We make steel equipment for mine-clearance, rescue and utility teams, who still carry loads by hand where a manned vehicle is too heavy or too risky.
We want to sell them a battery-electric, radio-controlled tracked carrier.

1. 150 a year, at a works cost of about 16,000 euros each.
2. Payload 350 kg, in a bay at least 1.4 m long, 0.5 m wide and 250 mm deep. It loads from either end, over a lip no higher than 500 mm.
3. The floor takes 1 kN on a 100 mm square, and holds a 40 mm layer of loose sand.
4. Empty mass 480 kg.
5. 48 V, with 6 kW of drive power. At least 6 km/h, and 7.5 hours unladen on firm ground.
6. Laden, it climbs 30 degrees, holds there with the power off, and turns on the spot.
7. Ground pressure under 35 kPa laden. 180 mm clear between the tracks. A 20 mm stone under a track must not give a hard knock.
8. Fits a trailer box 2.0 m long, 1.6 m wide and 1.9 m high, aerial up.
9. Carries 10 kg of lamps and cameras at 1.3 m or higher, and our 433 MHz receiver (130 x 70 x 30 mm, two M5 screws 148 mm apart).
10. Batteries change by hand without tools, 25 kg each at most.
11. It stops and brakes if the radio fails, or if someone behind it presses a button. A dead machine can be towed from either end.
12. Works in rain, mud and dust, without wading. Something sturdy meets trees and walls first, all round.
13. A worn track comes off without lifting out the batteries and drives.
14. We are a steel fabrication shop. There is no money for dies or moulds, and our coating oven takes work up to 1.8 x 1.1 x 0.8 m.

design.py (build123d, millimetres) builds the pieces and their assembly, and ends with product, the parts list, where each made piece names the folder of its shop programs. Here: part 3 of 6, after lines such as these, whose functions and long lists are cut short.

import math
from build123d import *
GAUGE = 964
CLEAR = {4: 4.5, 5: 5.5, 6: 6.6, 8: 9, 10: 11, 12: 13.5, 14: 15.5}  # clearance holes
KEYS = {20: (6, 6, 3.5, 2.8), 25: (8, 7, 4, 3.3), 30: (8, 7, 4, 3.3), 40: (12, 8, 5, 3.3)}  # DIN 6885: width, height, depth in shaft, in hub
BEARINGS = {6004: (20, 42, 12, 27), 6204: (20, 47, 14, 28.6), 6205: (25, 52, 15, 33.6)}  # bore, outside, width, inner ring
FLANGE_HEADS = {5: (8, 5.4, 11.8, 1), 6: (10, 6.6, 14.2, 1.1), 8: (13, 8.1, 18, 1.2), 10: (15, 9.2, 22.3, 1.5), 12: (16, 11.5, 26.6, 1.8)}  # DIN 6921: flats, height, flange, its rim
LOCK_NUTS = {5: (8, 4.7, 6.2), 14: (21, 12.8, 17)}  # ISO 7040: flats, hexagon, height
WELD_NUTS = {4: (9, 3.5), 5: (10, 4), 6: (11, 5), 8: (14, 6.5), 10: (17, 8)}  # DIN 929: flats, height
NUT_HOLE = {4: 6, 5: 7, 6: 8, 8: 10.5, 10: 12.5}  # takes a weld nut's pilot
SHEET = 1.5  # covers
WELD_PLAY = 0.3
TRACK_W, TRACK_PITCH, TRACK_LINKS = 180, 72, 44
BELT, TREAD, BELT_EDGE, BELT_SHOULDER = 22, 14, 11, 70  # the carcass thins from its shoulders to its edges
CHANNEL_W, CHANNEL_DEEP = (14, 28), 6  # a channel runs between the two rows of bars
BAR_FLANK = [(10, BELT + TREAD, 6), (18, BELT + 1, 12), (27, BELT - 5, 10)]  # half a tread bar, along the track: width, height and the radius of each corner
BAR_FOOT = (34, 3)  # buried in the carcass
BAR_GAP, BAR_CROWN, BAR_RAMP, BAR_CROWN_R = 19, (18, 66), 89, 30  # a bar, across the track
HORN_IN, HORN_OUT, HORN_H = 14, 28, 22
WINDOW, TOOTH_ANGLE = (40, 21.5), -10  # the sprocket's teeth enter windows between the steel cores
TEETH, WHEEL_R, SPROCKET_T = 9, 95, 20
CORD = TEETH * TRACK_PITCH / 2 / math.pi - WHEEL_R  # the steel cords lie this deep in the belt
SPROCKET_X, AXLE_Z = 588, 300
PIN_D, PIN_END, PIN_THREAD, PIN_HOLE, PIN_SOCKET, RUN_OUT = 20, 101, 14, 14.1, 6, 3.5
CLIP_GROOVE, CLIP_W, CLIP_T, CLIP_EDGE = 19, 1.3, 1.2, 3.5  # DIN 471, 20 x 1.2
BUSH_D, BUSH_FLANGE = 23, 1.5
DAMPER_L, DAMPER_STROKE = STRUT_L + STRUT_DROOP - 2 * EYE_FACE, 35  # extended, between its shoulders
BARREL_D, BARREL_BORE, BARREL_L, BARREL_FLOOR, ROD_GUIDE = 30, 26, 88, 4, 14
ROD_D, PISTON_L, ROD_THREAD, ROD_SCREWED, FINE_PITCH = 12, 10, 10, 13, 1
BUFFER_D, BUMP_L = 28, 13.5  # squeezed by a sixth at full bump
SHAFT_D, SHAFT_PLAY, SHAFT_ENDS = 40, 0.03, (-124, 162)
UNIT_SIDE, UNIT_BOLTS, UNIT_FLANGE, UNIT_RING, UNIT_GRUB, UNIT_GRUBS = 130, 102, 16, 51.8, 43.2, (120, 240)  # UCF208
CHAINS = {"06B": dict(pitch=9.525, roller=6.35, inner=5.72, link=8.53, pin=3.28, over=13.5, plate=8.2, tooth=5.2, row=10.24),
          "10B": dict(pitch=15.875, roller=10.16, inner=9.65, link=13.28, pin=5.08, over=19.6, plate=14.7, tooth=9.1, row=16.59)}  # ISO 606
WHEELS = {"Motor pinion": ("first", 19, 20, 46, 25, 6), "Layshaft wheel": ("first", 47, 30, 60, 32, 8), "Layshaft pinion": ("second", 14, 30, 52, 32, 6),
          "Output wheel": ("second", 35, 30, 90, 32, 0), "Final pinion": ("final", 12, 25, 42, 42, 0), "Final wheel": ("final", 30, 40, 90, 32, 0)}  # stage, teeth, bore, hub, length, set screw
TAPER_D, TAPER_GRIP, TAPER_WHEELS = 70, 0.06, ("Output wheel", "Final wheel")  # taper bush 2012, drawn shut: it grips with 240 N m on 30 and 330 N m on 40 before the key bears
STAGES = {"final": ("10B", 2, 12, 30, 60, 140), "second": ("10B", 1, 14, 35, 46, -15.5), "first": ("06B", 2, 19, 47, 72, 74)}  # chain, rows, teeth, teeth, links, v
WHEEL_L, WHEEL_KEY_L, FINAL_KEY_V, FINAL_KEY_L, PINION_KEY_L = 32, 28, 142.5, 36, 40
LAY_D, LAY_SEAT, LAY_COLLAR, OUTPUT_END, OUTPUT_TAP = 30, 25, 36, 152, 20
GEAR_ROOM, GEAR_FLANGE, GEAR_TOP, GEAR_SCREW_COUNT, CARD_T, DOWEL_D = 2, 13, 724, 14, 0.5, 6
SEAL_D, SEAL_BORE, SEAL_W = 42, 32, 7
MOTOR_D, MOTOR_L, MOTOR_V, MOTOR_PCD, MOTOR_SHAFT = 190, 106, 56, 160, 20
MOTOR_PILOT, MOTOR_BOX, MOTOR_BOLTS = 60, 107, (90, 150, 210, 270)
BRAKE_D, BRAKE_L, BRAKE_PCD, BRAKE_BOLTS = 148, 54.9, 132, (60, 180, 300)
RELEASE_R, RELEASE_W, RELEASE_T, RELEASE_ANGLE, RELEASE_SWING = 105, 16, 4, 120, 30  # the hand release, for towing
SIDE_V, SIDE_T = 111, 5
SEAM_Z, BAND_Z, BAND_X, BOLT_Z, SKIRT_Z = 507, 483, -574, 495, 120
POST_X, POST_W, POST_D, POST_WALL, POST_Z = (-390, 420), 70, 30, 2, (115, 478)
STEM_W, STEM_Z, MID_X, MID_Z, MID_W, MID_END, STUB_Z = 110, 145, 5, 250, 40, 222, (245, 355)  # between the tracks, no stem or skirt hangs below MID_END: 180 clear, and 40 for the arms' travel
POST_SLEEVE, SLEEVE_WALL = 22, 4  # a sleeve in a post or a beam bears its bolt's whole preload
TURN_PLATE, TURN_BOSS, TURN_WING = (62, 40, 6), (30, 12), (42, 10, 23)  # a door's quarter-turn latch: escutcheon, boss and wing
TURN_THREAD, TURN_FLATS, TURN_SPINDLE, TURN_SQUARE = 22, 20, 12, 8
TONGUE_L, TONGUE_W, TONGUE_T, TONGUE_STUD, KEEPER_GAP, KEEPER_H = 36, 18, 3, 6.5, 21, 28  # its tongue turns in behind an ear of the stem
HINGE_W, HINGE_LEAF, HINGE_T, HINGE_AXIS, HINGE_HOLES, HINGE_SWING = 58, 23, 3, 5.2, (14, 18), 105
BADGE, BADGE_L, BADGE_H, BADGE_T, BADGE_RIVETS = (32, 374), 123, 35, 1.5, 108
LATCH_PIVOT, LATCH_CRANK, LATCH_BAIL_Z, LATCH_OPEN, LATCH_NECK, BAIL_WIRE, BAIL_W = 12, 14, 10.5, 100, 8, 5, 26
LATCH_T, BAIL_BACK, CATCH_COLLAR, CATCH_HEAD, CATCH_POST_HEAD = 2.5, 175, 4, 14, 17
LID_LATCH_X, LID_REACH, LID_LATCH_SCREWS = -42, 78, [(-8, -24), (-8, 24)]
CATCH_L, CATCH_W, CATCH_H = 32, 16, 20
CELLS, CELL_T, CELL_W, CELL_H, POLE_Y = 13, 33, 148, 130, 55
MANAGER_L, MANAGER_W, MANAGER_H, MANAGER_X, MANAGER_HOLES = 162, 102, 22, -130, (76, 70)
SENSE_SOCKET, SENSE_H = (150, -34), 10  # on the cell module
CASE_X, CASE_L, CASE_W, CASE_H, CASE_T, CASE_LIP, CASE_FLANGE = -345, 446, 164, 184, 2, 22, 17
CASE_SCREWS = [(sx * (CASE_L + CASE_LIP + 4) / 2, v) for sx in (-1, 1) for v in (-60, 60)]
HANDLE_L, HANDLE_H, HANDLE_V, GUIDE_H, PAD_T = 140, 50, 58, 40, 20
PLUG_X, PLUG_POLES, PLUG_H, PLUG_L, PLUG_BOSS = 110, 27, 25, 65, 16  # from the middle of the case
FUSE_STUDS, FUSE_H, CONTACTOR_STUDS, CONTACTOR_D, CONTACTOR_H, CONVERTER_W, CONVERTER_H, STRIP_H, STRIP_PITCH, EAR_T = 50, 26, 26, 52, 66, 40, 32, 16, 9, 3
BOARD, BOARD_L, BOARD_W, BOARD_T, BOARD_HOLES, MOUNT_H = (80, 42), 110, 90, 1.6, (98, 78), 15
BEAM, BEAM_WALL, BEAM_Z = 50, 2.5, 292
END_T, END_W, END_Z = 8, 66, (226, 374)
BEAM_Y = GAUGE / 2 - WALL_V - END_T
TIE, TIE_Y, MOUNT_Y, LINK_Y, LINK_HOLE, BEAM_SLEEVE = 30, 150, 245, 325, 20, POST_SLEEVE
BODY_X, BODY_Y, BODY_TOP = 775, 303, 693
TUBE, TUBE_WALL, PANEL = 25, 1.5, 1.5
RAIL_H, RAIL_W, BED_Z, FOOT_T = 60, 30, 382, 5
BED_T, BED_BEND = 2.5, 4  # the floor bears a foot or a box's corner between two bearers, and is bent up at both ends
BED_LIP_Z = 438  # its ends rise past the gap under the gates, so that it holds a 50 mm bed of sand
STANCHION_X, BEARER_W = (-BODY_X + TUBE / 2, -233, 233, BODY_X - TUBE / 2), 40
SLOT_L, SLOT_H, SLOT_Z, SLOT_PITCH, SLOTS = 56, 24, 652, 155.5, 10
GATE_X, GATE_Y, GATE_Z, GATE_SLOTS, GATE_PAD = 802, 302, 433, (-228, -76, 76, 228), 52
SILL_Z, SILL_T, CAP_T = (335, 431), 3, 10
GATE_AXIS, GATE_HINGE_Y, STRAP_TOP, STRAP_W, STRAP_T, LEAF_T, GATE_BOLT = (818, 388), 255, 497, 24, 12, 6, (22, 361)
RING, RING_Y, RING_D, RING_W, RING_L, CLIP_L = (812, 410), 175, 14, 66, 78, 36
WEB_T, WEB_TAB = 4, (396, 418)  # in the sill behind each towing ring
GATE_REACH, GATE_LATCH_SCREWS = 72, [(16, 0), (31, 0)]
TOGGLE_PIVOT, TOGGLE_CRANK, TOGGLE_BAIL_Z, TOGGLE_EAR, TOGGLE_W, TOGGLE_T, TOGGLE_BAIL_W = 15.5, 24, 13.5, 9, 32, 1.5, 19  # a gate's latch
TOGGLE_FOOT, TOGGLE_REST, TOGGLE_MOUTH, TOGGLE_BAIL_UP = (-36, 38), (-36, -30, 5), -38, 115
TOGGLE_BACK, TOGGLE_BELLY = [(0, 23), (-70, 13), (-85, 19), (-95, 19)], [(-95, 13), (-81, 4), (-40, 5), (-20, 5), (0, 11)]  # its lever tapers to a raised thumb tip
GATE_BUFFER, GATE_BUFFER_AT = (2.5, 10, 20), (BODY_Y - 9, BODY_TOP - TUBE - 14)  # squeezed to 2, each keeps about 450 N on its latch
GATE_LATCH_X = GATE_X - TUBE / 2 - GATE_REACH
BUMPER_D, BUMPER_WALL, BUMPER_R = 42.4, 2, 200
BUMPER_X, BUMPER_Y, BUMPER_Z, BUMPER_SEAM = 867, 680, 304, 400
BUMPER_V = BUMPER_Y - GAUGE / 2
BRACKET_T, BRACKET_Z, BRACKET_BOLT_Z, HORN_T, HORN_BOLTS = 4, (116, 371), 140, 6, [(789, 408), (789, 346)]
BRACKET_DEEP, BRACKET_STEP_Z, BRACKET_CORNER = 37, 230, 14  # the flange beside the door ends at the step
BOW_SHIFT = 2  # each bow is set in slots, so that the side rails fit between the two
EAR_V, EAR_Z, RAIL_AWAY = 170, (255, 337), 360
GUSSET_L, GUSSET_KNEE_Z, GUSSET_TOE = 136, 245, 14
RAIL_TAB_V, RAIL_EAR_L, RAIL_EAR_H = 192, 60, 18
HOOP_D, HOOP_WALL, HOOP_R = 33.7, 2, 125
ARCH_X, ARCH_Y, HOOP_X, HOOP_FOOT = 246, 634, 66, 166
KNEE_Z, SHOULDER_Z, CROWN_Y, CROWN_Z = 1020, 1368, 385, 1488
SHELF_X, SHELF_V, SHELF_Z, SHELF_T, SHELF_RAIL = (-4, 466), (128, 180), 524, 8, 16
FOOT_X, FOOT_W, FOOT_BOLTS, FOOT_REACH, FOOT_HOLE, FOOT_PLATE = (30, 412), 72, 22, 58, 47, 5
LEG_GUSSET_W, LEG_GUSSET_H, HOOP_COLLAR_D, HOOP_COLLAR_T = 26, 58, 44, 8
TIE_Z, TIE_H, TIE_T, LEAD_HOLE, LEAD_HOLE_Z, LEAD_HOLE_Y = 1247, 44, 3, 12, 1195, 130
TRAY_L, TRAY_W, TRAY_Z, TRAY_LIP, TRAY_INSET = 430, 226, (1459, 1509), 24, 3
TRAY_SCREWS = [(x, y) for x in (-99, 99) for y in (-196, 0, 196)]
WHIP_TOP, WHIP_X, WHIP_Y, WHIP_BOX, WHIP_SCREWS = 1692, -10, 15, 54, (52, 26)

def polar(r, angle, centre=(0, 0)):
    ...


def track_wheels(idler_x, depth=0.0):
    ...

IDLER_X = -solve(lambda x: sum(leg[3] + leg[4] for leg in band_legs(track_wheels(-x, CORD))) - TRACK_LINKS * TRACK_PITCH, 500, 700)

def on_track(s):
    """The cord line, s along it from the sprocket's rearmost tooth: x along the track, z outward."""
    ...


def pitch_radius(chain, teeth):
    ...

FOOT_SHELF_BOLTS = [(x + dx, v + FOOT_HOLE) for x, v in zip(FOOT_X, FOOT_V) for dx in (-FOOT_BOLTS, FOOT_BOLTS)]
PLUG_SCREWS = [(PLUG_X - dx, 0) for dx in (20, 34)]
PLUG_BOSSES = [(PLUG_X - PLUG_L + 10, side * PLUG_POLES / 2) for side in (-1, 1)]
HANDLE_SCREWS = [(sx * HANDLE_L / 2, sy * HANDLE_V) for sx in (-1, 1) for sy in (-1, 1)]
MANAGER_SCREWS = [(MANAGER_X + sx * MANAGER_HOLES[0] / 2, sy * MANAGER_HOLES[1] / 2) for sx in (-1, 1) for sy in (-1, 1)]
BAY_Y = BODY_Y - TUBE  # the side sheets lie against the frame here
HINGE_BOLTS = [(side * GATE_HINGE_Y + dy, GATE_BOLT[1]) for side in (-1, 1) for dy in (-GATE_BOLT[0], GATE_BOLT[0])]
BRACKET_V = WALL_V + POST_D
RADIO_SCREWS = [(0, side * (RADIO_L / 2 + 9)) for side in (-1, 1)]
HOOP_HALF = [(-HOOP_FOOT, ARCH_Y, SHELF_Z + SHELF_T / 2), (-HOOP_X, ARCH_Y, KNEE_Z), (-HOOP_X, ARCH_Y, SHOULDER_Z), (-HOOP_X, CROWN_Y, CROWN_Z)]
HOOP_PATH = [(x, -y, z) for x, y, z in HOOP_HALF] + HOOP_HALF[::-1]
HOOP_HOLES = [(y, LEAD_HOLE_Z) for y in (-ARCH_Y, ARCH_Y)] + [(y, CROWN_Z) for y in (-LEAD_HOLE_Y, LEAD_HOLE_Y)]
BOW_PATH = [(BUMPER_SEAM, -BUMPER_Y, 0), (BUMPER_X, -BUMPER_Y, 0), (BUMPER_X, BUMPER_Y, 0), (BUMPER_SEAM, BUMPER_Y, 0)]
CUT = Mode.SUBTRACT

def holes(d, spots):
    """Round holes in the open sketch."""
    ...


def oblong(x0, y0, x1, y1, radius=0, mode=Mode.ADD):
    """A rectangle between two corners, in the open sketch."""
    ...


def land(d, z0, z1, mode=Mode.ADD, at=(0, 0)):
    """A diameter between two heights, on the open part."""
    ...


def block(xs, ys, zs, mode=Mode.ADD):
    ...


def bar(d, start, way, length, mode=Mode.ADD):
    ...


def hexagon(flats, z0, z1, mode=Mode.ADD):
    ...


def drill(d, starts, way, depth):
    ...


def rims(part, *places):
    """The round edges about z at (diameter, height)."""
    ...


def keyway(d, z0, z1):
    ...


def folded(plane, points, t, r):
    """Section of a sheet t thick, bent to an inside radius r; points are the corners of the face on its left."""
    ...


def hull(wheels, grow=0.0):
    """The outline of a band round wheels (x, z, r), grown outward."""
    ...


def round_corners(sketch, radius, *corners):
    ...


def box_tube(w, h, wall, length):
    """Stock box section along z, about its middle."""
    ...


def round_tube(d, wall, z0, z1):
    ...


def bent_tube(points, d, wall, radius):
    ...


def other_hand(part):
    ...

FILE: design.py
def make_case_cover():
    """Its top lies on z = 0."""
    half = CASE_W / 2 + 2 * CASE_T
    with BuildPart() as cover:
        extrude(folded(Plane.YZ, [(-half, -CASE_FLANGE), (-half, 0), (half, 0), (half, -CASE_FLANGE)], CASE_T, CASE_T), amount=CASE_L / 2 + CASE_LIP, both=True)
        drill(CLEAR[5], [(x, y, 0) for x, y in CASE_SCREWS + HANDLE_SCREWS + PLUG_SCREWS + MANAGER_SCREWS], (0, 0, -1), CASE_T)
        drill(PLUG_BOSS + 0.5, [(x, y, 0) for x, y in PLUG_BOSSES], (0, 0, -1), CASE_T)
    return cover.part


def make_lid_pad():
    with BuildPart() as pad:
        with BuildSketch():
            RectangleRounded(HANDLE_L - 20, 2 * HANDLE_V + 30, 5)
        extrude(amount=PAD_T)
    return pad.part


def make_control_board():
    with BuildPart() as board:
        with BuildSketch():
            Rectangle(BOARD_L, BOARD_W)
            with GridLocations(*BOARD_HOLES, 2, 2):
                Circle(4.3 / 2, mode=CUT)
        extrude(amount=BOARD_T)
    return board.part


# ---------------------------------------------------------------- platform

def make_cross_beam():
    """Along z; +x faces the other beam."""
    with BuildPart() as beam:
        add(box_tube(BEAM, BEAM, BEAM_WALL, 2 * BEAM_Y))
        drill(BEAM_SLEEVE + WELD_PLAY, [(0, -BEAM / 2, side * MOUNT_Y) for side in (-1, 1)], (0, 1, 0), BEAM)
        drill(LINK_HOLE, [(BEAM / 2, 0, side * LINK_Y) for side in (-1, 1)], (-1, 0, 0), BEAM / 2)
    return beam.part


def make_beam_sleeve():
    return round_tube(BEAM_SLEEVE, SLEEVE_WALL, 0, BEAM)


def make_platform_tie():
    return box_tube(TIE, TIE, TUBE_WALL, POST_X[1] - POST_X[0] - BEAM)


def make_end_plate():
    with BuildPart() as plate:
        with BuildSketch(Plane.XZ):
            oblong(-END_W / 2, END_Z[0], END_W / 2, END_Z[1], 10)
            holes(CLEAR[12], [(0, z) for z in STUB_Z])
        extrude(amount=END_T / 2, both=True)
    return plate.part


# ---------------------------------------------------------------- cargo body and gates

def make_bottom_rail():
    return box_tube(RAIL_H, RAIL_W, TUBE_WALL, 2 * BODY_X)


def make_top_rail():
    """Along z; +x is up."""
    with BuildPart() as rail:
        add(box_tube(TUBE, TUBE, TUBE_WALL, 2 * BODY_X))
        drill(NUT_HOLE[5], [(TUBE / 2, 0, end * (GATE_LATCH_X + x)) for end in (-1, 1) for x, _ in GATE_LATCH_SCREWS], (-1, 0, 0), TUBE / 2)
    return rail.part


def make_stanchion():
    return box_tube(TUBE, TUBE, TUBE_WALL, BODY_TOP - TUBE - BED_Z)


def make_bearer():
    return box_tube(BEARER_W, TUBE, TUBE_WALL, 2 * (BODY_Y - RAIL_W))


def make_body_foot():
    with BuildPart() as foot:
        with BuildSketch():
            oblong(-BEAM / 2, MOUNT_Y - 20, BEAM / 2, BODY_Y + 6, 6)
            holes(NUT_HOLE[10], [(0, MOUNT_Y)])
        extrude(amount=FOOT_T)
    return foot.part

def make_body_floor():
    with BuildPart() as floor:
        extrude(folded(Plane.XZ, [(BODY_X, BED_LIP_Z), (BODY_X, BED_Z), (-BODY_X, BED_Z), (-BODY_X, BED_LIP_Z)], BED_T, BED_BEND), amount=BAY_Y - PANEL, both=True)
    return floor.part


def make_body_side():
    with BuildPart() as side:
        with BuildSketch(Plane.XZ):
            oblong(-BODY_X, BED_Z, BODY_X, BODY_TOP - 8)
            with Locations((0, SLOT_Z)):
                with GridLocations(SLOT_PITCH, 0, SLOTS, 1):
                    SlotOverall(SLOT_L, SLOT_H, mode=CUT)
        extrude(amount=PANEL / 2, both=True)
    return side.part


def make_sill():
    with BuildPart() as sill:
        extrude(folded(Plane.XZ, [(BODY_X, SILL_Z[1]), (GATE_X, SILL_Z[1]), (GATE_X, SILL_Z[0]), (BODY_X, SILL_Z[0])], SILL_T, SILL_T), amount=BODY_Y - CAP_T, both=True)
        drill(NUT_HOLE[8], [(GATE_X, y, z) for y, z in HINGE_BOLTS], (-1, 0, 0), SILL_T)
        with Locations(*[(GATE_X, side * RING_Y, sum(WEB_TAB) / 2) for side in (-1, 1)]):
            Box(2 * SILL_T, WEB_T + WELD_PLAY, WEB_TAB[1] - WEB_TAB[0] + WELD_PLAY, mode=CUT)
    return sill.part


def make_sill_cap():
    with BuildPart() as cap:
        with BuildSketch(Plane.XZ) as outline:
            oblong(BODY_X, BED_Z - RAIL_H, GATE_X, SILL_Z[1])
            fillet(outline.vertices().group_by(Axis.X)[-1], 6)
            holes(10, HORN_BOLTS)
        extrude(amount=CAP_T / 2, both=True)
    return cap.part


def make_sill_web():
    """Leads a towing ring's pull into the floor; its tab is plug-welded in the sill."""
    with BuildPart() as web:
        with BuildSketch(Plane.XZ) as outline:
            oblong(BODY_X, SILL_Z[0] + SILL_T + WELD_PLAY, GATE_X - SILL_T, SILL_Z[1] - SILL_T - WELD_PLAY)
            chamfer(outline.vertices().group_by(Axis.X)[-1], SILL_T + 1)
            oblong(BODY_X, WEB_TAB[0], GATE_X, WEB_TAB[1])
        extrude(amount=WEB_T / 2, both=True)
    return web.part


def make_gate_top_rail():
    """Along z; +x is up."""
    with BuildPart() as rail:
        add(box_tube(TUBE, TUBE, TUBE_WALL, 2 * GATE_Y))
        drill(LATCH_NECK + WELD_PLAY, [(TUBE / 2, 0, side * (BODY_Y - TUBE / 2)) for side in (-1, 1)], (-1, 0, 0), TUBE)
    return rail.part


def make_gate_low_rail():
    return box_tube(TUBE, TUBE, TUBE_WALL, 2 * (GATE_Y - TUBE))


def make_gate_stile():
    return box_tube(TUBE, TUBE, TUBE_WALL, BODY_TOP - TUBE - GATE_Z)


def make_gate_rib():
    return box_tube(TUBE, TUBE, TUBE_WALL, BODY_TOP - 2 * TUBE - GATE_Z)


def make_gate_pad():
    return box_tube(TUBE, 2 * TUBE, 2, GATE_PAD)


def make_gate_sheet():
    with BuildPart() as sheet:
        with BuildSketch(Plane.YZ):
            oblong(16 - GATE_Y, GATE_Z + 8, GATE_Y - 16, BODY_TOP - 8, 2)
            with Locations(*[(y, SLOT_Z) for y in GATE_SLOTS]):
                SlotOverall(SLOT_L + 8, SLOT_H, mode=CUT)
        extrude(amount=PANEL)
    return sheet.part


def make_gate_buffer():
    with BuildPart() as buffer:
        with BuildSketch(Plane.YZ):
            RectangleRounded(*GATE_BUFFER[1:], 1)
        extrude(amount=GATE_BUFFER[0])
    return buffer.part


# ---------------------------------------------------------------- bumper

def make_bumper_bow():
    return bent_tube(BOW_PATH, BUMPER_D, BUMPER_WALL, BUMPER_R)


def make_bumper_rail():
    return round_tube(BUMPER_D, BUMPER_WALL, 1 - BUMPER_SEAM, BUMPER_SEAM - 1)


def make_bumper_horn():
    """Carries a bow on the end of the sill."""
    top, back = SILL_Z[1] - 7, BODY_X - TUBE
    toe, heel = polar(BUMPER_D / 2, 115, (BUMPER_X, BUMPER_Z)), polar(BUMPER_D / 2, 245, (BUMPER_X, BUMPER_Z))
    with BuildPart() as horn:
        with BuildSketch(Plane.XZ) as outline:
            with BuildLine():
                Polyline(toe, heel, (back, heel[1]), (back, top), (GATE_X, top))
                RadiusArc((GATE_X, top), toe, -170)
            make_face()
            round_corners(outline, 6, (back, heel[1]), (back, top), (GATE_X, top))
            holes(BUMPER_D + WELD_PLAY, [(BUMPER_X, BUMPER_Z)])
            with Locations(*HORN_BOLTS):
                SlotCenterToCenter(2 * BOW_SHIFT, CLEAR[10], mode=CUT)
        extrude(amount=HORN_T / 2, both=True)
    return horn.part


def make_bumper_bracket_right():
    """A channel on a post; x points outward. Its long flange, toward +y, is folded on into the gusset under the bow."""
    half, bend, tube, (low, top) = POST_W / 2, 2 * BRACKET_T, BUMPER_V - BRACKET_V, BRACKET_Z
    under = BUMPER_Z - math.sqrt((BUMPER_D + WELD_PLAY) ** 2 / 4 - (tube - BRACKET_DEEP) ** 2)
    face, root = BRACKET_DEEP - BRACKET_T, half + BRACKET_T
    with BuildPart() as bracket:
        for z0, z1, section in ((BRACKET_STEP_Z, top, [(BRACKET_DEEP, -half), (0, -half), (0, 0)]),
                                (under, top, [(0, bend - half), (0, half), (BRACKET_DEEP, half)]),
                                (low, under, [(0, bend + 2 - half), (0, half), (face, half), (face, root + 1)])):
            extrude(folded(Plane.XY.offset(z0), section, BRACKET_T, BRACKET_T), amount=z1 - z0, dir=(0, 0, 1))
        tips = bracket.edges().filter_by(Axis.Y).group_by(Axis.X)[-1]
        fillet([e for e in tips if round(e.center().Z) in (top, BRACKET_STEP_Z)], BRACKET_CORNER)
        fillet(bracket.edges().filter_by(Axis.X).group_by(Axis.Z)[0].sort_by(Axis.Y)[0], BRACKET_CORNER)
        with BuildSketch(Plane.YZ.offset(face)) as gusset:
            corners = [(half + GUSSET_TOE, low), (half + GUSSET_L, GUSSET_KNEE_Z)]
            Polygon((root, low), *corners, (half + GUSSET_L, under), (root, under), align=None)
            round_corners(gusset, 8, *corners)
        extrude(amount=BRACKET_T)
        block((BRACKET_DEEP - bend - 2, tube), (0, POST_W), (under, under + BRACKET_T), CUT)  # bend relief
        drill(BUMPER_D + WELD_PLAY, [(tube, -POST_W, BUMPER_Z)], (0, 1, 0), POST_W + half)
        drill(NUT_HOLE[8], [(EAR_V - BRACKET_V, -half, z) for z in EAR_Z], (0, 1, 0), BRACKET_T)
        with BuildSketch(Plane.YZ):
            with Locations(*[(0, z) for z in STUB_Z]):
                SlotCenterToCenter(2 * BOW_SHIFT, CLEAR[12])
            with Locations((0, BRACKET_BOLT_Z)):
                SlotCenterToCenter(2 * BOW_SHIFT, CLEAR[10])
        extrude(amount=BRACKET_T, mode=CUT)
    return bracket.part


def make_bumper_bracket_left():
    return other_hand(make_bumper_bracket_right())


def make_rail_tab():
    """Bolts a side rail to its bracket; x points outward."""
    with BuildPart() as tab:
        with BuildSketch(Plane.XZ):
            oblong(BRACKET_V + 8, EAR_Z[0] - 15, RAIL_TAB_V, EAR_Z[1] + 15, 8)
            holes(BUMPER_D + WELD_PLAY, [(BUMPER_V, BUMPER_Z)])
            holes(CLEAR[8], [(EAR_V, z) for z in EAR_Z])
        extrude(amount=BRACKET_T / 2, both=True)
    return tab.part


def make_rail_ear():
    """A rib on top of a side rail, against its tab."""
    with BuildPart() as ear:
        with BuildSketch(Plane.XZ):
            Polygon((0, 0), (RAIL_EAR_L, 0), (RAIL_EAR_L, BRACKET_T), (0, RAIL_EAR_H), align=None)
        extrude(amount=BRACKET_T / 2, both=True)
    return ear.part


# ---------------------------------------------------------------- arch

def make_hoop():
    with BuildPart() as hoop:
        add(bent_tube(HOOP_PATH, HOOP_D, HOOP_WALL, HOOP_R))
        drill(LEAD_HOLE, [(-HOOP_X, y, z) for y, z in HOOP_HOLES], (1, 0, 0), HOOP_D)
    return hoop.part


def make_hoop_tie():
    with BuildPart() as tie:
        with BuildSketch(Plane.XZ):
            Rectangle(2 * HOOP_X - HOOP_D, TIE_H)
            holes(16, [(0, 0)])
            with GridLocations(*WHIP_SCREWS, 2, 2):
                SlotOverall(14, CLEAR[5], mode=CUT)
        extrude(amount=TIE_T / 2, both=True)
    return tie.part


def make_arch_shelf():
    with BuildPart() as shelf:
        with BuildSketch():
            oblong(SHELF_X[0], SHELF_V[0], SHELF_X[1], SHELF_V[1], 6)
            with Locations(*[(ARCH_X + side * HOOP_FOOT, ARCH_Y - GAUGE / 2) for side in (-1, 1)]):  # the legs lean in these
                SlotOverall(HOOP_D + 3, HOOP_D + WELD_PLAY, mode=CUT)
            holes(8, FOOT_SHELF_BOLTS)
        extrude(amount=SHELF_T / 2, both=True)
    return shelf.part


def make_shelf_rail():
    return round_tube(SHELF_RAIL, 2, *SHELF_X)


def make_arch_foot():
    """x points outward from the band."""
    with BuildPart() as foot:
        extrude(folded(Plane.XZ, [(0, BAND_Z + 0.5), (0, SHELF_Z), (FOOT_REACH, SHELF_Z)], FOOT_PLATE, FOOT_PLATE), amount=FOOT_W / 2, both=True)
        drill(CLEAR[8], [(0, side * FOOT_BOLTS, BOLT_Z) for side in (-1, 1)], (1, 0, 0), FOOT_PLATE)
        drill(CLEAR[8], [(FOOT_HOLE, side * FOOT_BOLTS, SHELF_Z) for side in (-1, 1)], (0, 0, -1), FOOT_PLATE)
    return foot.part


def make_foot_gusset():
    under, reach, low = SHELF_Z - FOOT_PLATE, FOOT_REACH - 4, BAND_Z + 3
    with BuildPart() as gusset:
        with BuildSketch(Plane.XZ):
            Polygon((FOOT_PLATE, low), (FOOT_PLATE + 6, low), (reach, under - 6), (reach, under), (2 * FOOT_PLATE + 1, under), (FOOT_PLATE, under - FOOT_PLATE - 1), align=None)
        extrude(amount=BRACKET_T / 2, both=True)
    return gusset.part


def make_leg_gusset():
    """Stands on the shelf against the leg of the front hoop, and is drawn about the arch's middle."""
    (x0, _, z0), (x1, _, z1) = HOOP_HALF[:2]
    lean, low = math.atan2(x1 - x0, z1 - z0), SHELF_Z + SHELF_T
    toe, top = ((x0 + (z - z0) * math.tan(lean) + HOOP_D / 2 / math.cos(lean), z) for z in (low, low + LEG_GUSSET_H))
    with BuildPart() as gusset:
        with BuildSketch(Plane.XZ):
            Polygon(toe, (toe[0] + LEG_GUSSET_W, low), (top[0] + 6, top[1]), top, align=None)
        extrude(amount=BRACKET_T / 2, both=True)
    return gusset.part


def make_hoop_collar():
    """One half of a ring."""
    with BuildPart() as collar:
        with BuildSketch():
            Circle(HOOP_COLLAR_D / 2)
            Circle((HOOP_D + WELD_PLAY) / 2, mode=CUT)
            oblong(-HOOP_COLLAR_D, -HOOP_COLLAR_D, WELD_PLAY, HOOP_COLLAR_D, mode=CUT)
        extrude(amount=HOOP_COLLAR_T)
    return collar.part


def make_tray_shell():
    half, (low, top) = TRAY_W / 2, TRAY_Z
    with BuildPart() as shell:
        extrude(folded(Plane.XZ, [(TRAY_LIP - half, low), (-half, low), (-half, top), (half, top), (half, low), (half - TRAY_LIP, low)], SHEET, SHEET), amount=TRAY_L / 2, both=True)
        drill(NUT_HOLE[5], [(x, y, low) for x, y in TRAY_SCREWS], (0, 0, 1), SHEET)
    return shell.part


def make_tray_end():
    half, low, top = TRAY_W / 2 - SHEET, TRAY_Z[0] + SHEET, TRAY_Z[1] - SHEET
    with BuildPart() as end:
        with BuildSketch(Plane.XZ) as outline:
            oblong(-half, low, half, top)
            chamfer(outline.vertices(), SHEET)
            with Locations((-HOOP_X, top), (HOOP_X, top)):
                SlotCenterToCenter(2 * (top - CROWN_Z), HOOP_D + WELD_PLAY, rotation=90, mode=CUT)
        extrude(amount=SHEET / 2, both=True)
    return end.part


def make_tray_bottom():
    with BuildPart() as bottom:
        with BuildSketch():
            RectangleRounded(TRAY_W - 4, TRAY_L, 4)
            holes(CLEAR[5], TRAY_SCREWS + RADIO_SCREWS)
        extrude(amount=-SHEET)
    return bottom.part


# ---------------------------------------------------------------- bought: fasteners and bearings

def make_flange_bolt(d, length):
    flats, height, flange, rim = FLANGE_HEADS[d]
    with BuildPart() as bolt:
        with BuildSketch(Plane.XZ):
            Polygon((0, -length), (0.4 * d, -length), (d / 2, 0.1 * d - length), (d / 2, 0), (flange / 2, 0), (flange / 2, rim), (0.4 * flats, 2 * rim), (0, 2 * rim), align=None)
        revolve(axis=Axis.Z)
        hexagon(flats, rim, height)
    return bolt.part


def make_hex_bolt(d, length):
    with BuildPart() as bolt:
        land(d, -length, 0)
        hexagon(1.5 * d, 0, 0.63 * d)
    return bolt.part


def make_button_screw(d, length):
    with BuildPart() as screw:
        with BuildSketch(Plane.XZ):
            with BuildLine():
                Polyline((0.38 * d, 0.55 * d), (0, 0.55 * d), (0, -length), (d / 2, -length), (d / 2, 0), (0.95 * d, 0), (0.95 * d, 0.08 * d))
                RadiusArc((0.95 * d, 0.08 * d), (0.38 * d, 0.55 * d), -1.2 * d)
            make_face()
        revolve(axis=Axis.Z)
        hexagon(0.6 * d, 0.2 * d, d, CUT)
    return screw.part


def make_cap_screw(d, length):
    head, high, socket = {4: (7, 4, 3), 5: (8.5, 5, 4), 6: (10, 6, 5), 12: (18, 7, 8)}[d]  # ISO 4762; the M12 has the low head of DIN 7984
    with BuildPart() as screw:
        land(d, -length, 0)
        land(head, 0, high)
        hexagon(socket, 0.45 * high, high, CUT)
    return screw.part


def make_set_screw(d, length):
    with BuildPart() as screw:
        land(d, -length, 0)
        chamfer(rims(screw, (d, -length)), 0.1 * d)
        hexagon(d / 2, -0.4 * d, 0, CUT)
    return screw.part


def make_lock_nut(d):
    flats, body, height = LOCK_NUTS[d]
    with BuildPart() as nut:
        hexagon(flats, 0, body)
        land(flats - 0.5, body, height)
        fillet(rims(nut, (flats - 0.5, height)), d / 8)
        land(d, 0, height, CUT)
    return nut.part


def make_weld_nut(d):
    flats, height = WELD_NUTS[d]
    with BuildPart() as nut:
        hexagon(flats, 0, height)
        land(NUT_HOLE[d] - 0.4, -0.6, 0)
        land(d, -0.6, height, CUT)
    return nut.part


def make_thin_nut(d, flats, height):
    with BuildPart() as nut:
        hexagon(flats, 0, height)
        land(d, 0, height, CUT)
    return nut.part


def make_rivet():
    grip = SHEET + BADGE_T
    with BuildPart() as rivet:
        land(3, -grip, 0)
        for z0, z1 in ((0, 1.8), (-grip, -grip - 1.8)):
            land(5.2, z0, z1)
            fillet(rims(rivet, (5.2, z1)), 1.7)
    return rivet.part


def make_circlip():
    inner, back, lug, gap = CLIP_GROOVE / 2, 2.6, 4, 3.6
    across = (gap + lug) / 2
    with BuildPart() as clip:
        with BuildSketch() as flat:
            with Locations((0, 0.2 * back)):
                Circle(inner + 0.8 * back)
            for side in (-1, 1):
                oblong(side * gap / 2, -0.6 * inner, side * (gap / 2 + lug), -2 * inner)
            Circle(inner + lug, mode=Mode.INTERSECT)
            Circle(inner, mode=CUT)
            oblong(-gap / 2, 0, gap / 2, -2 * inner, mode=CUT)
            fillet(flat.vertices(), 0.15 * back)
            holes(2, [(side * across, -math.sqrt((inner + 2) ** 2 - across ** 2)) for side in (-1, 1)])
        extrude(amount=CLIP_T)
    return clip.part


def make_key(d, length):
    width, height, _, _ = KEYS[d]
    with BuildPart() as key:
        with BuildSketch(Plane.YZ):
            SlotOverall(length, width, rotation=90)
        extrude(amount=height)
    return key.part


def make_pinion_key():
    width, height, _, _ = KEYS[LAY_SEAT]
    with BuildPart() as key:
        block((0, height), (-width / 2, width / 2), (-PINION_KEY_L / 2, PINION_KEY_L / 2))
    return key.part


def make_dowel():
    with BuildPart() as dowel:
        land(DOWEL_D, 0, 10)
        chamfer(rims(dowel, (DOWEL_D, 0), (DOWEL_D, 10)), 0.4)
    return dowel.part


def make_oil_plug():
    with BuildPart() as plug:
        land(10, -8, 0)
        land(14, 0, 4)
        hexagon(5, -1, 4, CUT)
    return plug.part


def make_breather():
    with BuildPart() as plug:
        land(10, -5, 0)
        hexagon(13, 0, 5)
        land(11, 5, 9)
        land(4, -5, 6, CUT)
    return plug.part


def make_inner_ring(number):
    bore, _, width, ring = BEARINGS[number]
    return round_tube(ring, (ring - bore) / 2, 0, width)


def make_outer_ring(number):
    _, outside, width, ring = BEARINGS[number]
    with BuildPart() as outer:
        land(outside, 0, width)
        land(ring + 0.1, 0, width, CUT)
        for z in (0, width):  # the seals lie a little deep
            land(0.7 * outside + 0.3 * ring, z - 0.3, z + 0.3, CUT)
    return outer.part


def make_bush(length):
    return round_tube(BUSH_D, (BUSH_D - PIN_D) / 2, 0, length)


def make_pivot_bush():
    with BuildPart() as bush:
        land(BUSH_D, -20, 0)
        land(30, 0, BUSH_FLANGE)
        land(PIN_D, -20, BUSH_FLANGE, CUT)
    return bush.part


def make_bump_stop():
    with BuildPart() as buffer:
        land(BUFFER_D, 0, BUMP_L)
        land(ROD_D - 0.4, 0, BUMP_L, CUT)
        chamfer(rims(buffer, (BUFFER_D, BUMP_L)), 1.5)
    return buffer.part


def make_damper_tube():
    """Filled and sealed by its maker; a nitrogen cushion at its floor takes up the rod's volume. Its shoulder lies on z = 0."""
    with BuildPart() as tube:
        land(BARREL_D, 0, BARREL_L)
        chamfer(rims(tube, (BARREL_D, 0), (BARREL_D, BARREL_L)), 1.5)
        land(ROD_THREAD, -ROD_SCREWED, 0)
        land(BARREL_BORE, BARREL_FLOOR, BARREL_L - ROD_GUIDE, CUT)
        land(ROD_D + 0.06, BARREL_FLOOR, BARREL_L, CUT)
    return tube.part


def make_damper_rod():
    """Its shoulder lies on z = 0; extended, its piston meets the rod guide."""
    piston = DAMPER_L - BARREL_L + ROD_GUIDE
    with BuildPart() as rod:
        land(ROD_THREAD, -ROD_SCREWED, 0)
        land(ROD_D, 0, piston)
        land(BARREL_BORE - 0.06, piston, piston + PISTON_L)
    return rod.part


def make_shaft_seal():
    with BuildPart() as seal:
        land(SEAL_D, 0, SEAL_W)
        land(SEAL_D - 4, 0, SEAL_W - 2, CUT)
        land(SEAL_BORE + 3, 1, SEAL_W)
        land(SEAL_BORE, 0, SEAL_W, CUT)
    return seal.part


def make_end_cap():
    with BuildPart() as cap:
        land(SEAL_D, 0, SEAL_W)
        land(SEAL_D - 4, 0, SEAL_W - 2, CUT)
    return cap.part


def make_v_ring():
    """Its lip is drawn into the wall that it runs on, at z = 0, and its bore into the ring that it is stretched over."""
    seat = UNIT_RING / 2
    bore, rim = seat - 0.9, seat + 5
    with BuildPart() as seal:
        with BuildSketch(Plane.XZ):
            Polygon((seat, 2.8), (rim - 1.5, -0.3), (rim, -0.3), (seat + 1.5, 3.3), (rim, 3.3), (rim, 6.7), (bore, 6.7), (bore, 3.9), align=None)
        revolve(axis=Axis.Z)
    return seal.part


def make_unit_housing():
    with BuildPart() as housing:
        with BuildSketch():
            RectangleRounded(UNIT_SIDE, UNIT_SIDE, (UNIT_SIDE - UNIT_BOLTS) / 2)
            with GridLocations(UNIT_BOLTS, UNIT_BOLTS, 2, 2):
                Circle(8, mode=CUT)
        extrude(amount=UNIT_FLANGE)
        with Locations((0, 0, UNIT_FLANGE + 10)):
            Cone(49.5, 46, 20)
        bar(7, (0, 0, 27), (1, 0, 0), 56)  # grease nipple
        land(109, 0, 5.6, CUT)
        land(77, 0, 10.5, CUT)
        land(77, 31.5, 36, CUT)
        land(UNIT_RING + 0.1, 0, 36, CUT)
    return housing.part


def make_unit_ring():
    with BuildPart() as ring:
        land(UNIT_RING, 2, UNIT_GRUB + 8)
        land(SHAFT_D, 2, UNIT_GRUB + 8, CUT)
        for a in UNIT_GRUBS:
            drill(8, [(0, 0, UNIT_GRUB)], (*polar(1, a), 0), UNIT_RING)
    return ring.part


# ---------------------------------------------------------------- bought: track, chains, motor and brake

def tread_bar():
    """Half a link's tread, with the guide horn under it; the carcass's inner face lies on z = 0."""
    top, foot = BELT + TREAD, BAR_FOOT[1]
    flank = [(x, z) for x, z, _ in BAR_FLANK] + [BAR_FOOT]
    with BuildPart() as tread:
        with BuildSketch(Plane.XZ) as profile:
            Polygon(*[(-x, z) for x, z in flank], *flank[::-1], align=None)
            for x, z, radius in BAR_FLANK:
                round_corners(profile, radius, (-x, z), (x, z))
        extrude(amount=-TRACK_W / 2)
        with BuildSketch(Plane.YZ) as crown:
            Polygon((BAR_GAP / 2, BELT - CHANNEL_DEEP), (BAR_GAP / 2, foot), (BAR_RAMP, foot), (BAR_RAMP, CORD), (BAR_CROWN[1], top), (BAR_CROWN[0], top), align=None)
            for y, radius in zip(BAR_CROWN, (BAR_FLANK[0][2], BAR_CROWN_R)):
                round_corners(crown, radius, (y, top))
        extrude(amount=TRACK_PITCH, both=True, mode=Mode.INTERSECT)
        with BuildSketch(Plane.XZ.offset(-HORN_OUT)):
            Polygon((-15, CORD), (-7, -HORN_H), (7, -HORN_H), (15, CORD), align=None)
        extrude(amount=HORN_OUT - HORN_IN)
    return tread.part


def make_track():
    half = tread_bar()
    pair = [half, other_hand(half)]
    windows, cores = ([on_track((k + shift) * TRACK_PITCH) * Pos(0, 0, -CORD) for k in range(TRACK_LINKS)] for shift in (0, 0.5))
    edge = [(TRACK_W / 2, 0), (TRACK_W / 2, BELT_EDGE), (BELT_SHOULDER, BELT), (CHANNEL_W[1] / 2, BELT), (CHANNEL_W[0] / 2, BELT - CHANNEL_DEEP)]
    with BuildPart() as track:
        with BuildSketch(Plane((0, 0, AXLE_Z + WHEEL_R), x_dir=(0, 1, 0), z_dir=(1, 0, 0))):
            Polygon(*edge, *[(-y, z) for y, z in edge[::-1]], align=None)
        sweep(path=Plane.XZ * hull(track_wheels(IDLER_X)).wire())
        with Locations(*cores):
            add(pair)
        with Locations(*windows):
            Box(*WINDOW, 2 * BELT + 2, mode=CUT)
        block((-BODY_X, BODY_X), (-TRACK_W, TRACK_W), (-TREAD, 0), CUT)  # the bars flatten on the ground
    return track.part


def chain_rows(stage):
    chain, rows = STAGES[stage][:2]
    return [(k - (rows - 1) / 2) * CHAINS[chain]["row"] for k in range(rows)]


def wheel_screw(name):
    """Where a chain wheel's hub ends, and where its set screw stands, from the middle of its chain."""
    stage, _, _, _, length, _ = WHEELS[name]
    face = chain_rows(stage)[-1] + CHAINS[STAGES[stage][0]]["tooth"] / 2
    return length - face, length / 2


def make_chain_wheel(name):
    """ISO 606, with a roller's seat and the keyway toward +x."""
    stage, teeth, bore, hub, _, screw = WHEELS[name]
    chain = CHAINS[STAGES[stage][0]]
    r, seat, rows = pitch_radius(STAGES[stage][0], teeth), 0.51 * chain["roller"], chain_rows(stage)
    end, screw_z = wheel_screw(name)
    with BuildSketch() as gap:
        with BuildLine():
            flank = polar(seat, 113, (r, 0))
            tip = polar(chain["pitch"] / 2, 21 + 140 / teeth, flank)
            ThreePointArc(flank, (r - seat, 0), (flank[0], -flank[1]))
            Polyline((flank[0], -flank[1]), (tip[0], -tip[1]), (r + seat * 2, 0), tip, flank)
        make_face()
    with BuildSketch() as disc:
        Circle(r + 0.3 * chain["roller"])
        with PolarLocations(0, teeth):
            add(gap.sketch, mode=CUT)
    with BuildPart() as wheel:
        for z in rows:
            extrude(Pos(0, 0, z) * disc.sketch, amount=chain["tooth"] / 2, both=True)
        land(hub, rows[0], end)
        land(bore - TAPER_GRIP * (name in TAPER_WHEELS), -end, end, CUT)
        keyway(bore, -end, end)
        if screw:
            drill(screw, [(0, 0, screw_z)], (1, 0, 0), hub / 2)
        if name in TAPER_WHEELS:  # the bush's edge, its slit, and the sockets of the two screws that draw it in
            add(round_tube(TAPER_D + 1, 0.5, end - 1, end), mode=CUT)
            block((-TAPER_D / 2, 0), (-1, 1), (-end, end), CUT)
            drill(6, [(0, side * TAPER_D / 2, end) for side in (-1, 1)], (0, 0, -1), 6)
    return wheel.part


def make_chain(stage, pins):
    chain, rows = CHAINS[STAGES[stage][0]], chain_rows(stage)
    ends, over = [(-chain["pitch"] / 2, 0), (chain["pitch"] / 2, 0)], rows[-1] + chain["over"] / 2
    with BuildSketch() as plate:
        SlotCenterToCenter(chain["pitch"], chain["plate"])
    with BuildPart() as inner:
        extrude(plate.sketch, amount=chain["link"] / 2, both=True)
        Box(3 * chain["pitch"], chain["plate"], chain["inner"], mode=CUT)
        for end in ends:
            land(chain["roller"], -chain["inner"] / 2, chain["inner"] / 2, at=end)
            land(chain["pin"] + 0.1, -over, over, CUT, end)
    with BuildPart() as outer:
        extrude(plate.sketch, amount=over - 1.2, both=True)
        with Locations(*[(0, 0, z) for z in rows]):
            Box(3 * chain["pitch"], chain["plate"], chain["link"] + 0.1, mode=CUT)
        for end in ends:
            land(chain["pin"], -over, over, at=end)
    links = [Location(((p[0] + q[0]) / 2, (p[1] + q[1]) / 2, 0), (0, 0, math.degrees(math.atan2(q[1] - p[1], q[0] - p[0])))) for p, q in zip(pins, pins[1:] + pins[:1])]
    return Part([link * Pos(0, 0, z) * inner.part.solid() for link in links[::2] for z in rows] + [link * outer.part.solid() for link in links[1::2]])


def make_motor_stator():
    """Its face lies on z = 0 and its terminals point to -x."""
    with BuildPart() as stator:
        land(MOTOR_D, -MOTOR_L, 0)
        for k in range(7):  # cooling ribs
            add(round_tube(MOTOR_D + 1, 6, -28 - 10 * k, -23 - 10 * k), mode=CUT)
        land(MOTOR_PILOT - 0.05, 0, 3)
        block((-MOTOR_BOX, -MOTOR_D / 2 + 8), (-16, 16), (-90, -4))
        land(112.5, 15 - MOTOR_L, -15, CUT)
        land(MOTOR_SHAFT + 0.06, -MOTOR_L, 3, CUT)
        drill(8, [(*polar(MOTOR_PCD / 2, a), 0) for a in MOTOR_BOLTS], (0, 0, -1), 16)
        drill(6, [(*polar(BRAKE_PCD / 2, a), -MOTOR_L) for a in BRAKE_BOLTS], (0, 0, 1), 14.5)
    return stator.part


def make_motor_rotor():
    pinion = STAGES["first"][5] - MOTOR_V
    with BuildPart() as rotor:
        land(MOTOR_SHAFT - 0.01, -MOTOR_L - 32, pinion + 17)
        land(111, 15.1 - MOTOR_L, -15.1)
        for z, length in ((pinion + 5, 22), (-MOTOR_L - 13, 18)):
            with Locations((MOTOR_SHAFT / 2 - KEYS[MOTOR_SHAFT][2], 0, z)):
                add(make_key(MOTOR_SHAFT, length))
    return rotor.part


def make_brake_body():
    with BuildPart() as body:
        land(BRAKE_D, 0, BRAKE_L)
        land(BRAKE_D, 0, 10.1, CUT)
        land(43, 0, BRAKE_L, CUT)
        for a in BRAKE_BOLTS:
            land(11, 0, BRAKE_L, at=polar(BRAKE_PCD / 2, a))
            land(6.4, 0, BRAKE_L, CUT, polar(BRAKE_PCD / 2, a))
        chamfer(rims(body, (BRAKE_D, BRAKE_L)), 1.2)
        add(round_tube(50, 3.5, BRAKE_L, BRAKE_L + RELEASE_T + 0.1))  # the hand release turns on this neck, between two pins
        add(round_tube(58, 7.5, BRAKE_L + RELEASE_T + 0.1, BRAKE_L + RELEASE_T + 1.5))
        for side in (-1, 1):
            land(6, BRAKE_L, BRAKE_L + RELEASE_T, at=polar(RELEASE_W / 2 + 3, side * (RELEASE_SWING / 2 + 90), polar(55, side * RELEASE_SWING / 2)))
    return body.part


def make_brake_lever():
    """Points to +x; its knob stands beside the brake, under the hatch."""
    with BuildPart() as lever:
        with BuildSketch(Plane.XY.offset(BRAKE_L + 0.05)):
            Circle(36)
            with Locations((RELEASE_R / 2, 0)):
                SlotCenterToCenter(RELEASE_R, RELEASE_W)
            Circle(25.05, mode=CUT)
        extrude(amount=RELEASE_T)
        land(RELEASE_W - 2, 10, BRAKE_L + 1, at=(RELEASE_R, 0))
    return lever.part


def make_brake_disc():
    with BuildPart() as disc:
        land(118, 0.05, 10.05)
        land(42, 0.05, 25)
        land(MOTOR_SHAFT, 0, 25, CUT)
        keyway(MOTOR_SHAFT, 0, 25)
    return disc.part


# ---------------------------------------------------------------- bought: hinges, latches and towing rings

def hinge_half(up, knuckles):
    """The mounting face lies on x = 0, and the axis runs along y."""
    with BuildPart() as half:
        with BuildSketch(Plane.YZ):
            oblong(-HINGE_W / 2, up * (HINGE_AXIS + 0.3), HINGE_W / 2, up * HINGE_LEAF, 2)
            holes(CLEAR[5], [(side * HINGE_HOLES[1], up * HINGE_HOLES[0]) for side in (-1, 1)])
            if up < 0:
                oblong(-10.1, 0, 10.1, -14, mode=CUT)
        extrude(amount=HINGE_T)
        for y0, y1 in knuckles:
            bar(10, (HINGE_AXIS, y0, 0), (0, 1, 0), y1 - y0)
            block((0, HINGE_T + 1), (y0, y1), (up * 2, up * (HINGE_AXIS + 3)))
    return half.part


def make_hinge_leaf():
    with BuildPart() as leaf:
        add(hinge_half(-1, [(-HINGE_W / 2, -10.1), (10.1, HINGE_W / 2)]))
        bar(5, (HINGE_AXIS, -HINGE_W / 2, 0), (0, 1, 0), HINGE_W)
    return leaf.part


def make_hinge_flap():
    with BuildPart() as flap:
        add(hinge_half(1, [(-10, 10)]))
        with Locations(Location((HINGE_AXIS, 0, 0), (0, -HINGE_SWING, 0))):  # this heel lands on the mounting face
            block((-HINGE_AXIS, -1), (-10, 10), (-12, -2))
        bar(5.1, (HINGE_AXIS, -HINGE_W / 2, 0), (0, 1, 0), HINGE_W, CUT)
    return flap.part


def make_gate_hinge_leaf():
    """About its axis."""
    face, bolt_z = GATE_X - GATE_AXIS[0], GATE_BOLT[1] - GATE_AXIS[1]
    with BuildPart() as leaf:
        with BuildSketch(Plane.YZ.offset(face)):
            oblong(-34, bolt_z - 13, 34, -14, 5)
            holes(CLEAR[8], [(side * GATE_BOLT[0], bolt_z) for side in (-1, 1)])
        extrude(amount=LEAF_T)
        for side in (-1, 1):
            bar(22, (0, side * (STRAP_W / 2 + 0.1), 0), (0, side, 0), 20)
            block((face, -2), (side * (STRAP_W / 2 + 0.1), side * 28), (-16, 0))
        bar(12, (0, -20, 0), (0, 1, 0), 40)
    return leaf.part

def make_gate_hinge_strap():
    face, top = GATE_X - GATE_AXIS[0], STRAP_TOP - GATE_AXIS[1]
    with BuildPart() as strap:
        with BuildSketch(Plane.XZ):
            Polygon((face, top), (face, 30), (-11, 3), (4, 10), (face + STRAP_T, 30), (face + STRAP_T, top - 3), (face + STRAP_T - 3, top), align=None)
            Circle(12)
            Circle(12.1 / 2, mode=CUT)
        extrude(amount=STRAP_W / 2, both=True)
    return strap.part


def make_lid_latch_base():
    """The catch lies toward +x."""
    with BuildPart() as base:
        with BuildSketch():
            oblong(-30, -31, 10, 31, 4)
            holes(CLEAR[5], LID_LATCH_SCREWS)
        extrude(amount=LATCH_T)
        with BuildSketch(Plane.XZ):
            Polygon((-7, 1), (9, 1), (6, LATCH_PIVOT), (-6, LATCH_PIVOT), align=None)
            with Locations((0, LATCH_PIVOT)):
                Circle(6)
        extrude(amount=4, both=True)
        bar(5, (0, -7.5, LATCH_PIVOT), (0, 1, 0), 15)
        block((-28, -22), (-4, 4), (1, LATCH_PIVOT - 6))  # the shut lever lies on this
    return base.part


def make_gate_latch_base():
    """Two ears carry the lever on rivets, and the bail passes between them toward +x."""
    half, inner, (back, front), rest = TOGGLE_W / 2, TOGGLE_W / 2 - TOGGLE_T, TOGGLE_FOOT, TOGGLE_REST[2]
    with BuildPart() as base:
        with BuildSketch(Plane.XZ) as ear:
            Polygon((back, 0), (TOGGLE_EAR, 0), (TOGGLE_EAR, TOGGLE_PIVOT), (-TOGGLE_EAR, TOGGLE_PIVOT), (-TOGGLE_EAR, rest), (back, rest), align=None)
            round_corners(ear, TOGGLE_EAR, (-TOGGLE_EAR, rest))
            with Locations((0, TOGGLE_PIVOT)):
                Circle(TOGGLE_EAR)
        extrude(amount=half, both=True)
        block((TOGGLE_REST[1], front), (-inner, inner), (LATCH_T, 2 * TOGGLE_PIVOT), CUT)  # the shut lever lies on what is left
        with BuildSketch():
            oblong(0, -TUBE / 2 + 3, front, TUBE / 2 - 3, 4)
            holes(CLEAR[5], GATE_LATCH_SCREWS)
        extrude(amount=LATCH_T)
        for side in (-1, 1):
            bar(5, (0, side * inner, TOGGLE_PIVOT), (0, -side, 0), TOGGLE_T + 0.1)
            bar(8, (0, side * half, TOGGLE_PIVOT), (0, side, 0), 1)
    return base.part


def make_lid_catch():
    """The bail bears on its nose, toward -x."""
    nose = 0.05 - LATCH_NECK / 2
    with BuildPart() as catch:
        with BuildSketch():
            oblong(-10, -31, nose + CATCH_L, 31, 4)
            holes(CLEAR[5], [(0, v) for _, v in LID_LATCH_SCREWS])
        extrude(amount=LATCH_T)
        for start, low in ((nose, 0), (nose - 2, CATCH_HEAD + 1)):
            with BuildSketch(Plane.XY.offset(low)) as horn:
                oblong(start, -CATCH_W / 2, nose + CATCH_L, CATCH_W / 2)
                fillet(horn.vertices().group_by(Axis.X)[0], CATCH_W / 2 - 0.5)
            extrude(amount=CATCH_H - low)
    return catch.part


def make_lid_latch_lever():
    low, high, rise = LATCH_PIVOT - 6, LATCH_PIVOT + 6, 17
    with BuildPart() as lever:
        with BuildSketch(Plane.XZ):
            Polygon((0, low), (0, high), (-24, high), (-40, high + rise), (-82, high + rise - 2), (-82, high + rise - 9), (-42, high + rise - 8), (-29, low), align=None)
            with Locations((0, LATCH_PIVOT)):
                Circle(6)
            holes(5.1, [(0, LATCH_PIVOT), (-LATCH_CRANK, LATCH_BAIL_Z)])
        extrude(amount=7.5, both=True)
        block((-20, 8), (-4.1, 4.1), (0, high), CUT)
    return lever.part


def make_gate_latch_lever():
    """A pressed channel, open on top where the bail swings up."""
    half = TOGGLE_W / 2 - TOGGLE_T - 0.1
    inner, hollow = half - TOGGLE_T, [(x, z - TOGGLE_T) for x, z in TOGGLE_BACK]
    with BuildPart() as lever:
        with BuildSketch(Plane.XZ) as outline:
            Polygon(*TOGGLE_BACK, *TOGGLE_BELLY, align=None)
            round_corners(outline, 5, *TOGGLE_BACK[1:3], *TOGGLE_BELLY[:2])
            with Locations((0, TOGGLE_PIVOT)):
                Circle(TOGGLE_EAR - 1)
            holes(5.1, [(0, TOGGLE_PIVOT), (-TOGGLE_CRANK, TOGGLE_BAIL_Z)])
        extrude(amount=half, both=True)
        with BuildSketch(Plane.XZ):
            Polygon(*hollow, (hollow[-1][0], 0), (0, 0), align=None)
            oblong(TOGGLE_MOUTH, 0, TOGGLE_EAR, 2 * TOGGLE_PIVOT)
        extrude(amount=inner, both=True, mode=CUT)
    return lever.part


def bail_loop(length, width, tail):
    """About the bar that turns in the lever; length reaches to the middle of the catch."""
    turn = length + (LATCH_NECK + BAIL_WIRE - width) / 2
    with BuildPart() as loop:
        with BuildLine():
            Polyline((turn, width / 2), (-tail, width / 2))
            RadiusArc((turn, width / 2), (turn, -width / 2), width / 2)
            Polyline((turn, -width / 2), (-tail, -width / 2))
        with BuildSketch(Plane((-tail, width / 2, 0), z_dir=(1, 0, 0))):
            Circle(BAIL_WIRE / 2)
        sweep()
    return loop.part


def make_lid_latch_bail():
    with BuildPart() as bail:
        add(bail_loop(LATCH_CRANK + LID_REACH, BAIL_W, BAIL_WIRE))
        bar(BAIL_WIRE - 0.02, (0, -BAIL_W / 2, 0), (0, 1, 0), BAIL_W)
        for side in (-1, 1):
            bar(BAIL_WIRE + 3, (0, side * 7.6, 0), (0, side, 0), 9)
    return bail.part


def make_gate_latch_bail():
    half = TOGGLE_W / 2 - TOGGLE_T - 0.2
    with BuildPart() as bail:
        add(bail_loop(TOGGLE_CRANK + GATE_REACH, TOGGLE_BAIL_W, 0))
        for d, reach in ((BAIL_WIRE, half), (BAIL_WIRE + 3, half - TOGGLE_T)):
            bar(d, (0, -reach, 0), (0, 1, 0), 2 * reach)
    return bail.part


def make_ring_clip():
    """About the ring's bar, which runs along y."""
    face = GATE_X - RING[0]
    with BuildPart() as clip:
        with BuildSketch(Plane.XZ) as outline:
            Polygon((face, -18), (9, -15), (16, -6), (16, 6), (9, 15), (face, 18), align=None)
            fillet(outline.vertices().filter_by(lambda v: v.X > 0), 6)
            Circle((RING_D + 0.4) / 2, mode=CUT)
        extrude(amount=CLIP_L / 2, both=True)
    return clip.part


def make_door_latch_body():
    """The escutcheon lies on z = 0 and hangs toward +x; the housing's flats keep it from turning in the door."""
    length, width, high = TURN_PLATE
    with BuildPart() as body:
        with BuildSketch():
            oblong(-width / 2, -width / 2, length - width / 2, width / 2, 9)
        extrude(amount=high)
        fillet(body.edges().group_by(Axis.Z)[-1], 2.5)
        with BuildSketch():
            Circle(TURN_THREAD / 2)
            Rectangle(2 * TURN_THREAD, TURN_FLATS, mode=Mode.INTERSECT)
        extrude(amount=0.5 - SHEET - SIDE_T)
        land(TURN_SPINDLE + 0.1, -SHEET - SIDE_T, high, CUT)
    return body.part


def make_door_latch_wing():
    (boss, neck), (span, thick, top), shoulder = TURN_BOSS, TURN_WING, -SHEET - SIDE_T
    with BuildPart() as wing:
        with BuildSketch(Plane.XZ) as outline:
            half = [(boss / 2 - 3, neck - 4), (span / 2, neck), (span / 2, top)]
            Polygon(*half, *[(-x, z) for x, z in half[::-1]], align=None)
            round_corners(outline, 6, *[(side * x, z) for x, z in half[1:] for side in (-1, 1)])
        extrude(amount=thick / 2, both=True)
        fillet(wing.edges().filter_by(Plane.XZ), 2)
        with BuildSketch(Plane.XY.offset(TURN_PLATE[2] + 0.1)):
            Circle(boss / 2)
        extrude(amount=neck - TURN_PLATE[2], taper=15)
        land(TURN_SPINDLE, shoulder, neck)
        block((-TURN_SQUARE / 2, TURN_SQUARE / 2), (-TURN_SQUARE / 2, TURN_SQUARE / 2), (shoulder - TONGUE_T + 0.3, shoulder))
        land(6, shoulder - TONGUE_STUD, shoulder)
    return wing.part


def make_door_latch_tongue():
    with BuildPart() as tongue:
        with BuildSketch():
            oblong(-TONGUE_W / 2, -TONGUE_W / 2, TONGUE_L, TONGUE_W / 2, 6)
        extrude(amount=TONGUE_T)
        chamfer(tongue.edges().group_by(Axis.Z)[0], 1)  # leads it in behind the ear
        block((-TURN_SQUARE / 2, TURN_SQUARE / 2), (-TURN_SQUARE / 2, TURN_SQUARE / 2), (0, TONGUE_T), CUT)
    return tongue.part


def make_towing_ring():
    half = RING_W / 2
    with BuildPart() as ring:
        with BuildLine(Plane.YZ):
            FilletPolyline((-half, half - RING_L), (-half, 0), (half, 0), (half, half - RING_L), radius=RING_D)
            RadiusArc((half, half - RING_L), (-half, half - RING_L), half)
        with BuildSketch(Plane((0, -half, half - RING_L), z_dir=(0, 0, 1))):
            Circle(RING_D / 2)
        sweep()
    return ring.part


# ---------------------------------------------------------------- bought: electrics

def with_ears(part, spacing, width):
    """A housing on a foot with two screw holes along x."""
    with BuildPart() as whole:
        with BuildSketch():
            RectangleRounded(spacing + 11, width, 3)
            holes(CLEAR[5], [(-spacing / 2, 0), (spacing / 2, 0)])
        extrude(amount=EAR_T)
        add(part)
    return whole.part


def make_cell_module():
    length, width = CASE_L - 4 * CASE_T - 1, CASE_W - 4 * CASE_T - 1
    cells = [(k - (CELLS - 1) / 2) * CELL_T for k in range(CELLS)]
    with BuildPart() as module:
        block((-length / 2, length / 2), (-width / 2, width / 2), (0, CELL_H - 30))
        with Locations(*[(x, 0, CELL_H / 2) for x in cells]):
            Box(CELL_T - 1, CELL_W, CELL_H)
        with Locations(*[(x + CELL_T / 2, (-1) ** k * POLE_Y, CELL_H + 2) for k, x in enumerate(cells[:-1])]):  # bus bars
            Box(2 * CELL_T - 10, 20, 4)
        with Locations((cells[0], -POLE_Y, CELL_H + 2), (cells[-1], POLE_Y, CELL_H + 2)):
            Box(20, 20, 4)
        block((cells[0], cells[-1]), (10 - POLE_Y, POLE_Y - 10), (CELL_H, CELL_H + 1))  # leads the taps and thermistors to one socket
        block((SENSE_SOCKET[0], SENSE_SOCKET[0] + 14), (SENSE_SOCKET[1] - 10, SENSE_SOCKET[1] + 10), (CELL_H, CELL_H + SENSE_H))
    return module.part


def make_cell_manager():
    """Its cooled face lies on z = 0."""
    with BuildPart() as manager:
        with BuildSketch():
            RectangleRounded(MANAGER_L, MANAGER_W, 3)
        extrude(amount=-MANAGER_H)
        drill(5, [(x - MANAGER_X, y, 0) for x, y in MANAGER_SCREWS], (0, 0, -1), 11)
    return manager.part


def make_case_handle():
    with BuildPart() as handle:
        with BuildSketch(Plane.XZ) as outline:
            oblong(-HANDLE_L / 2 - 8, 0, HANDLE_L / 2 + 8, HANDLE_H)
            fillet(outline.vertices().group_by(Axis.Y)[-1], 14)
            oblong(8 - HANDLE_L / 2, -10, HANDLE_L / 2 - 8, HANDLE_H - 10, 8, CUT)
        extrude(amount=10, both=True)
        drill(5, [(side * HANDLE_L / 2, 0, 0) for side in (-1, 1)], (0, 0, 1), 13)
    return handle.part


def make_battery_socket():
    with BuildPart() as socket:
        block((-PLUG_L, 0), (-PLUG_POLES - 1, PLUG_POLES + 1), (0, PLUG_H))
        block((-12, 0), (-PLUG_POLES + 2, PLUG_POLES - 2), (3, PLUG_H / 2), CUT)
        for x, y in PLUG_BOSSES:  # insulate the leads through the cover
            land(PLUG_BOSS, -6, 0, at=(x - PLUG_X, y))
        drill(CLEAR[5], [(x - PLUG_X, 0, 0) for x, _ in PLUG_SCREWS], (0, 0, 1), PLUG_H)
    return socket.part


def make_battery_plug():
    with BuildPart() as plug:
        block((0, PLUG_L), (-PLUG_POLES - 1, PLUG_POLES + 1), (0, PLUG_H))
        block((-12, 0), (-PLUG_POLES + 2, PLUG_POLES - 2), (3, PLUG_H / 2))
    return plug.part
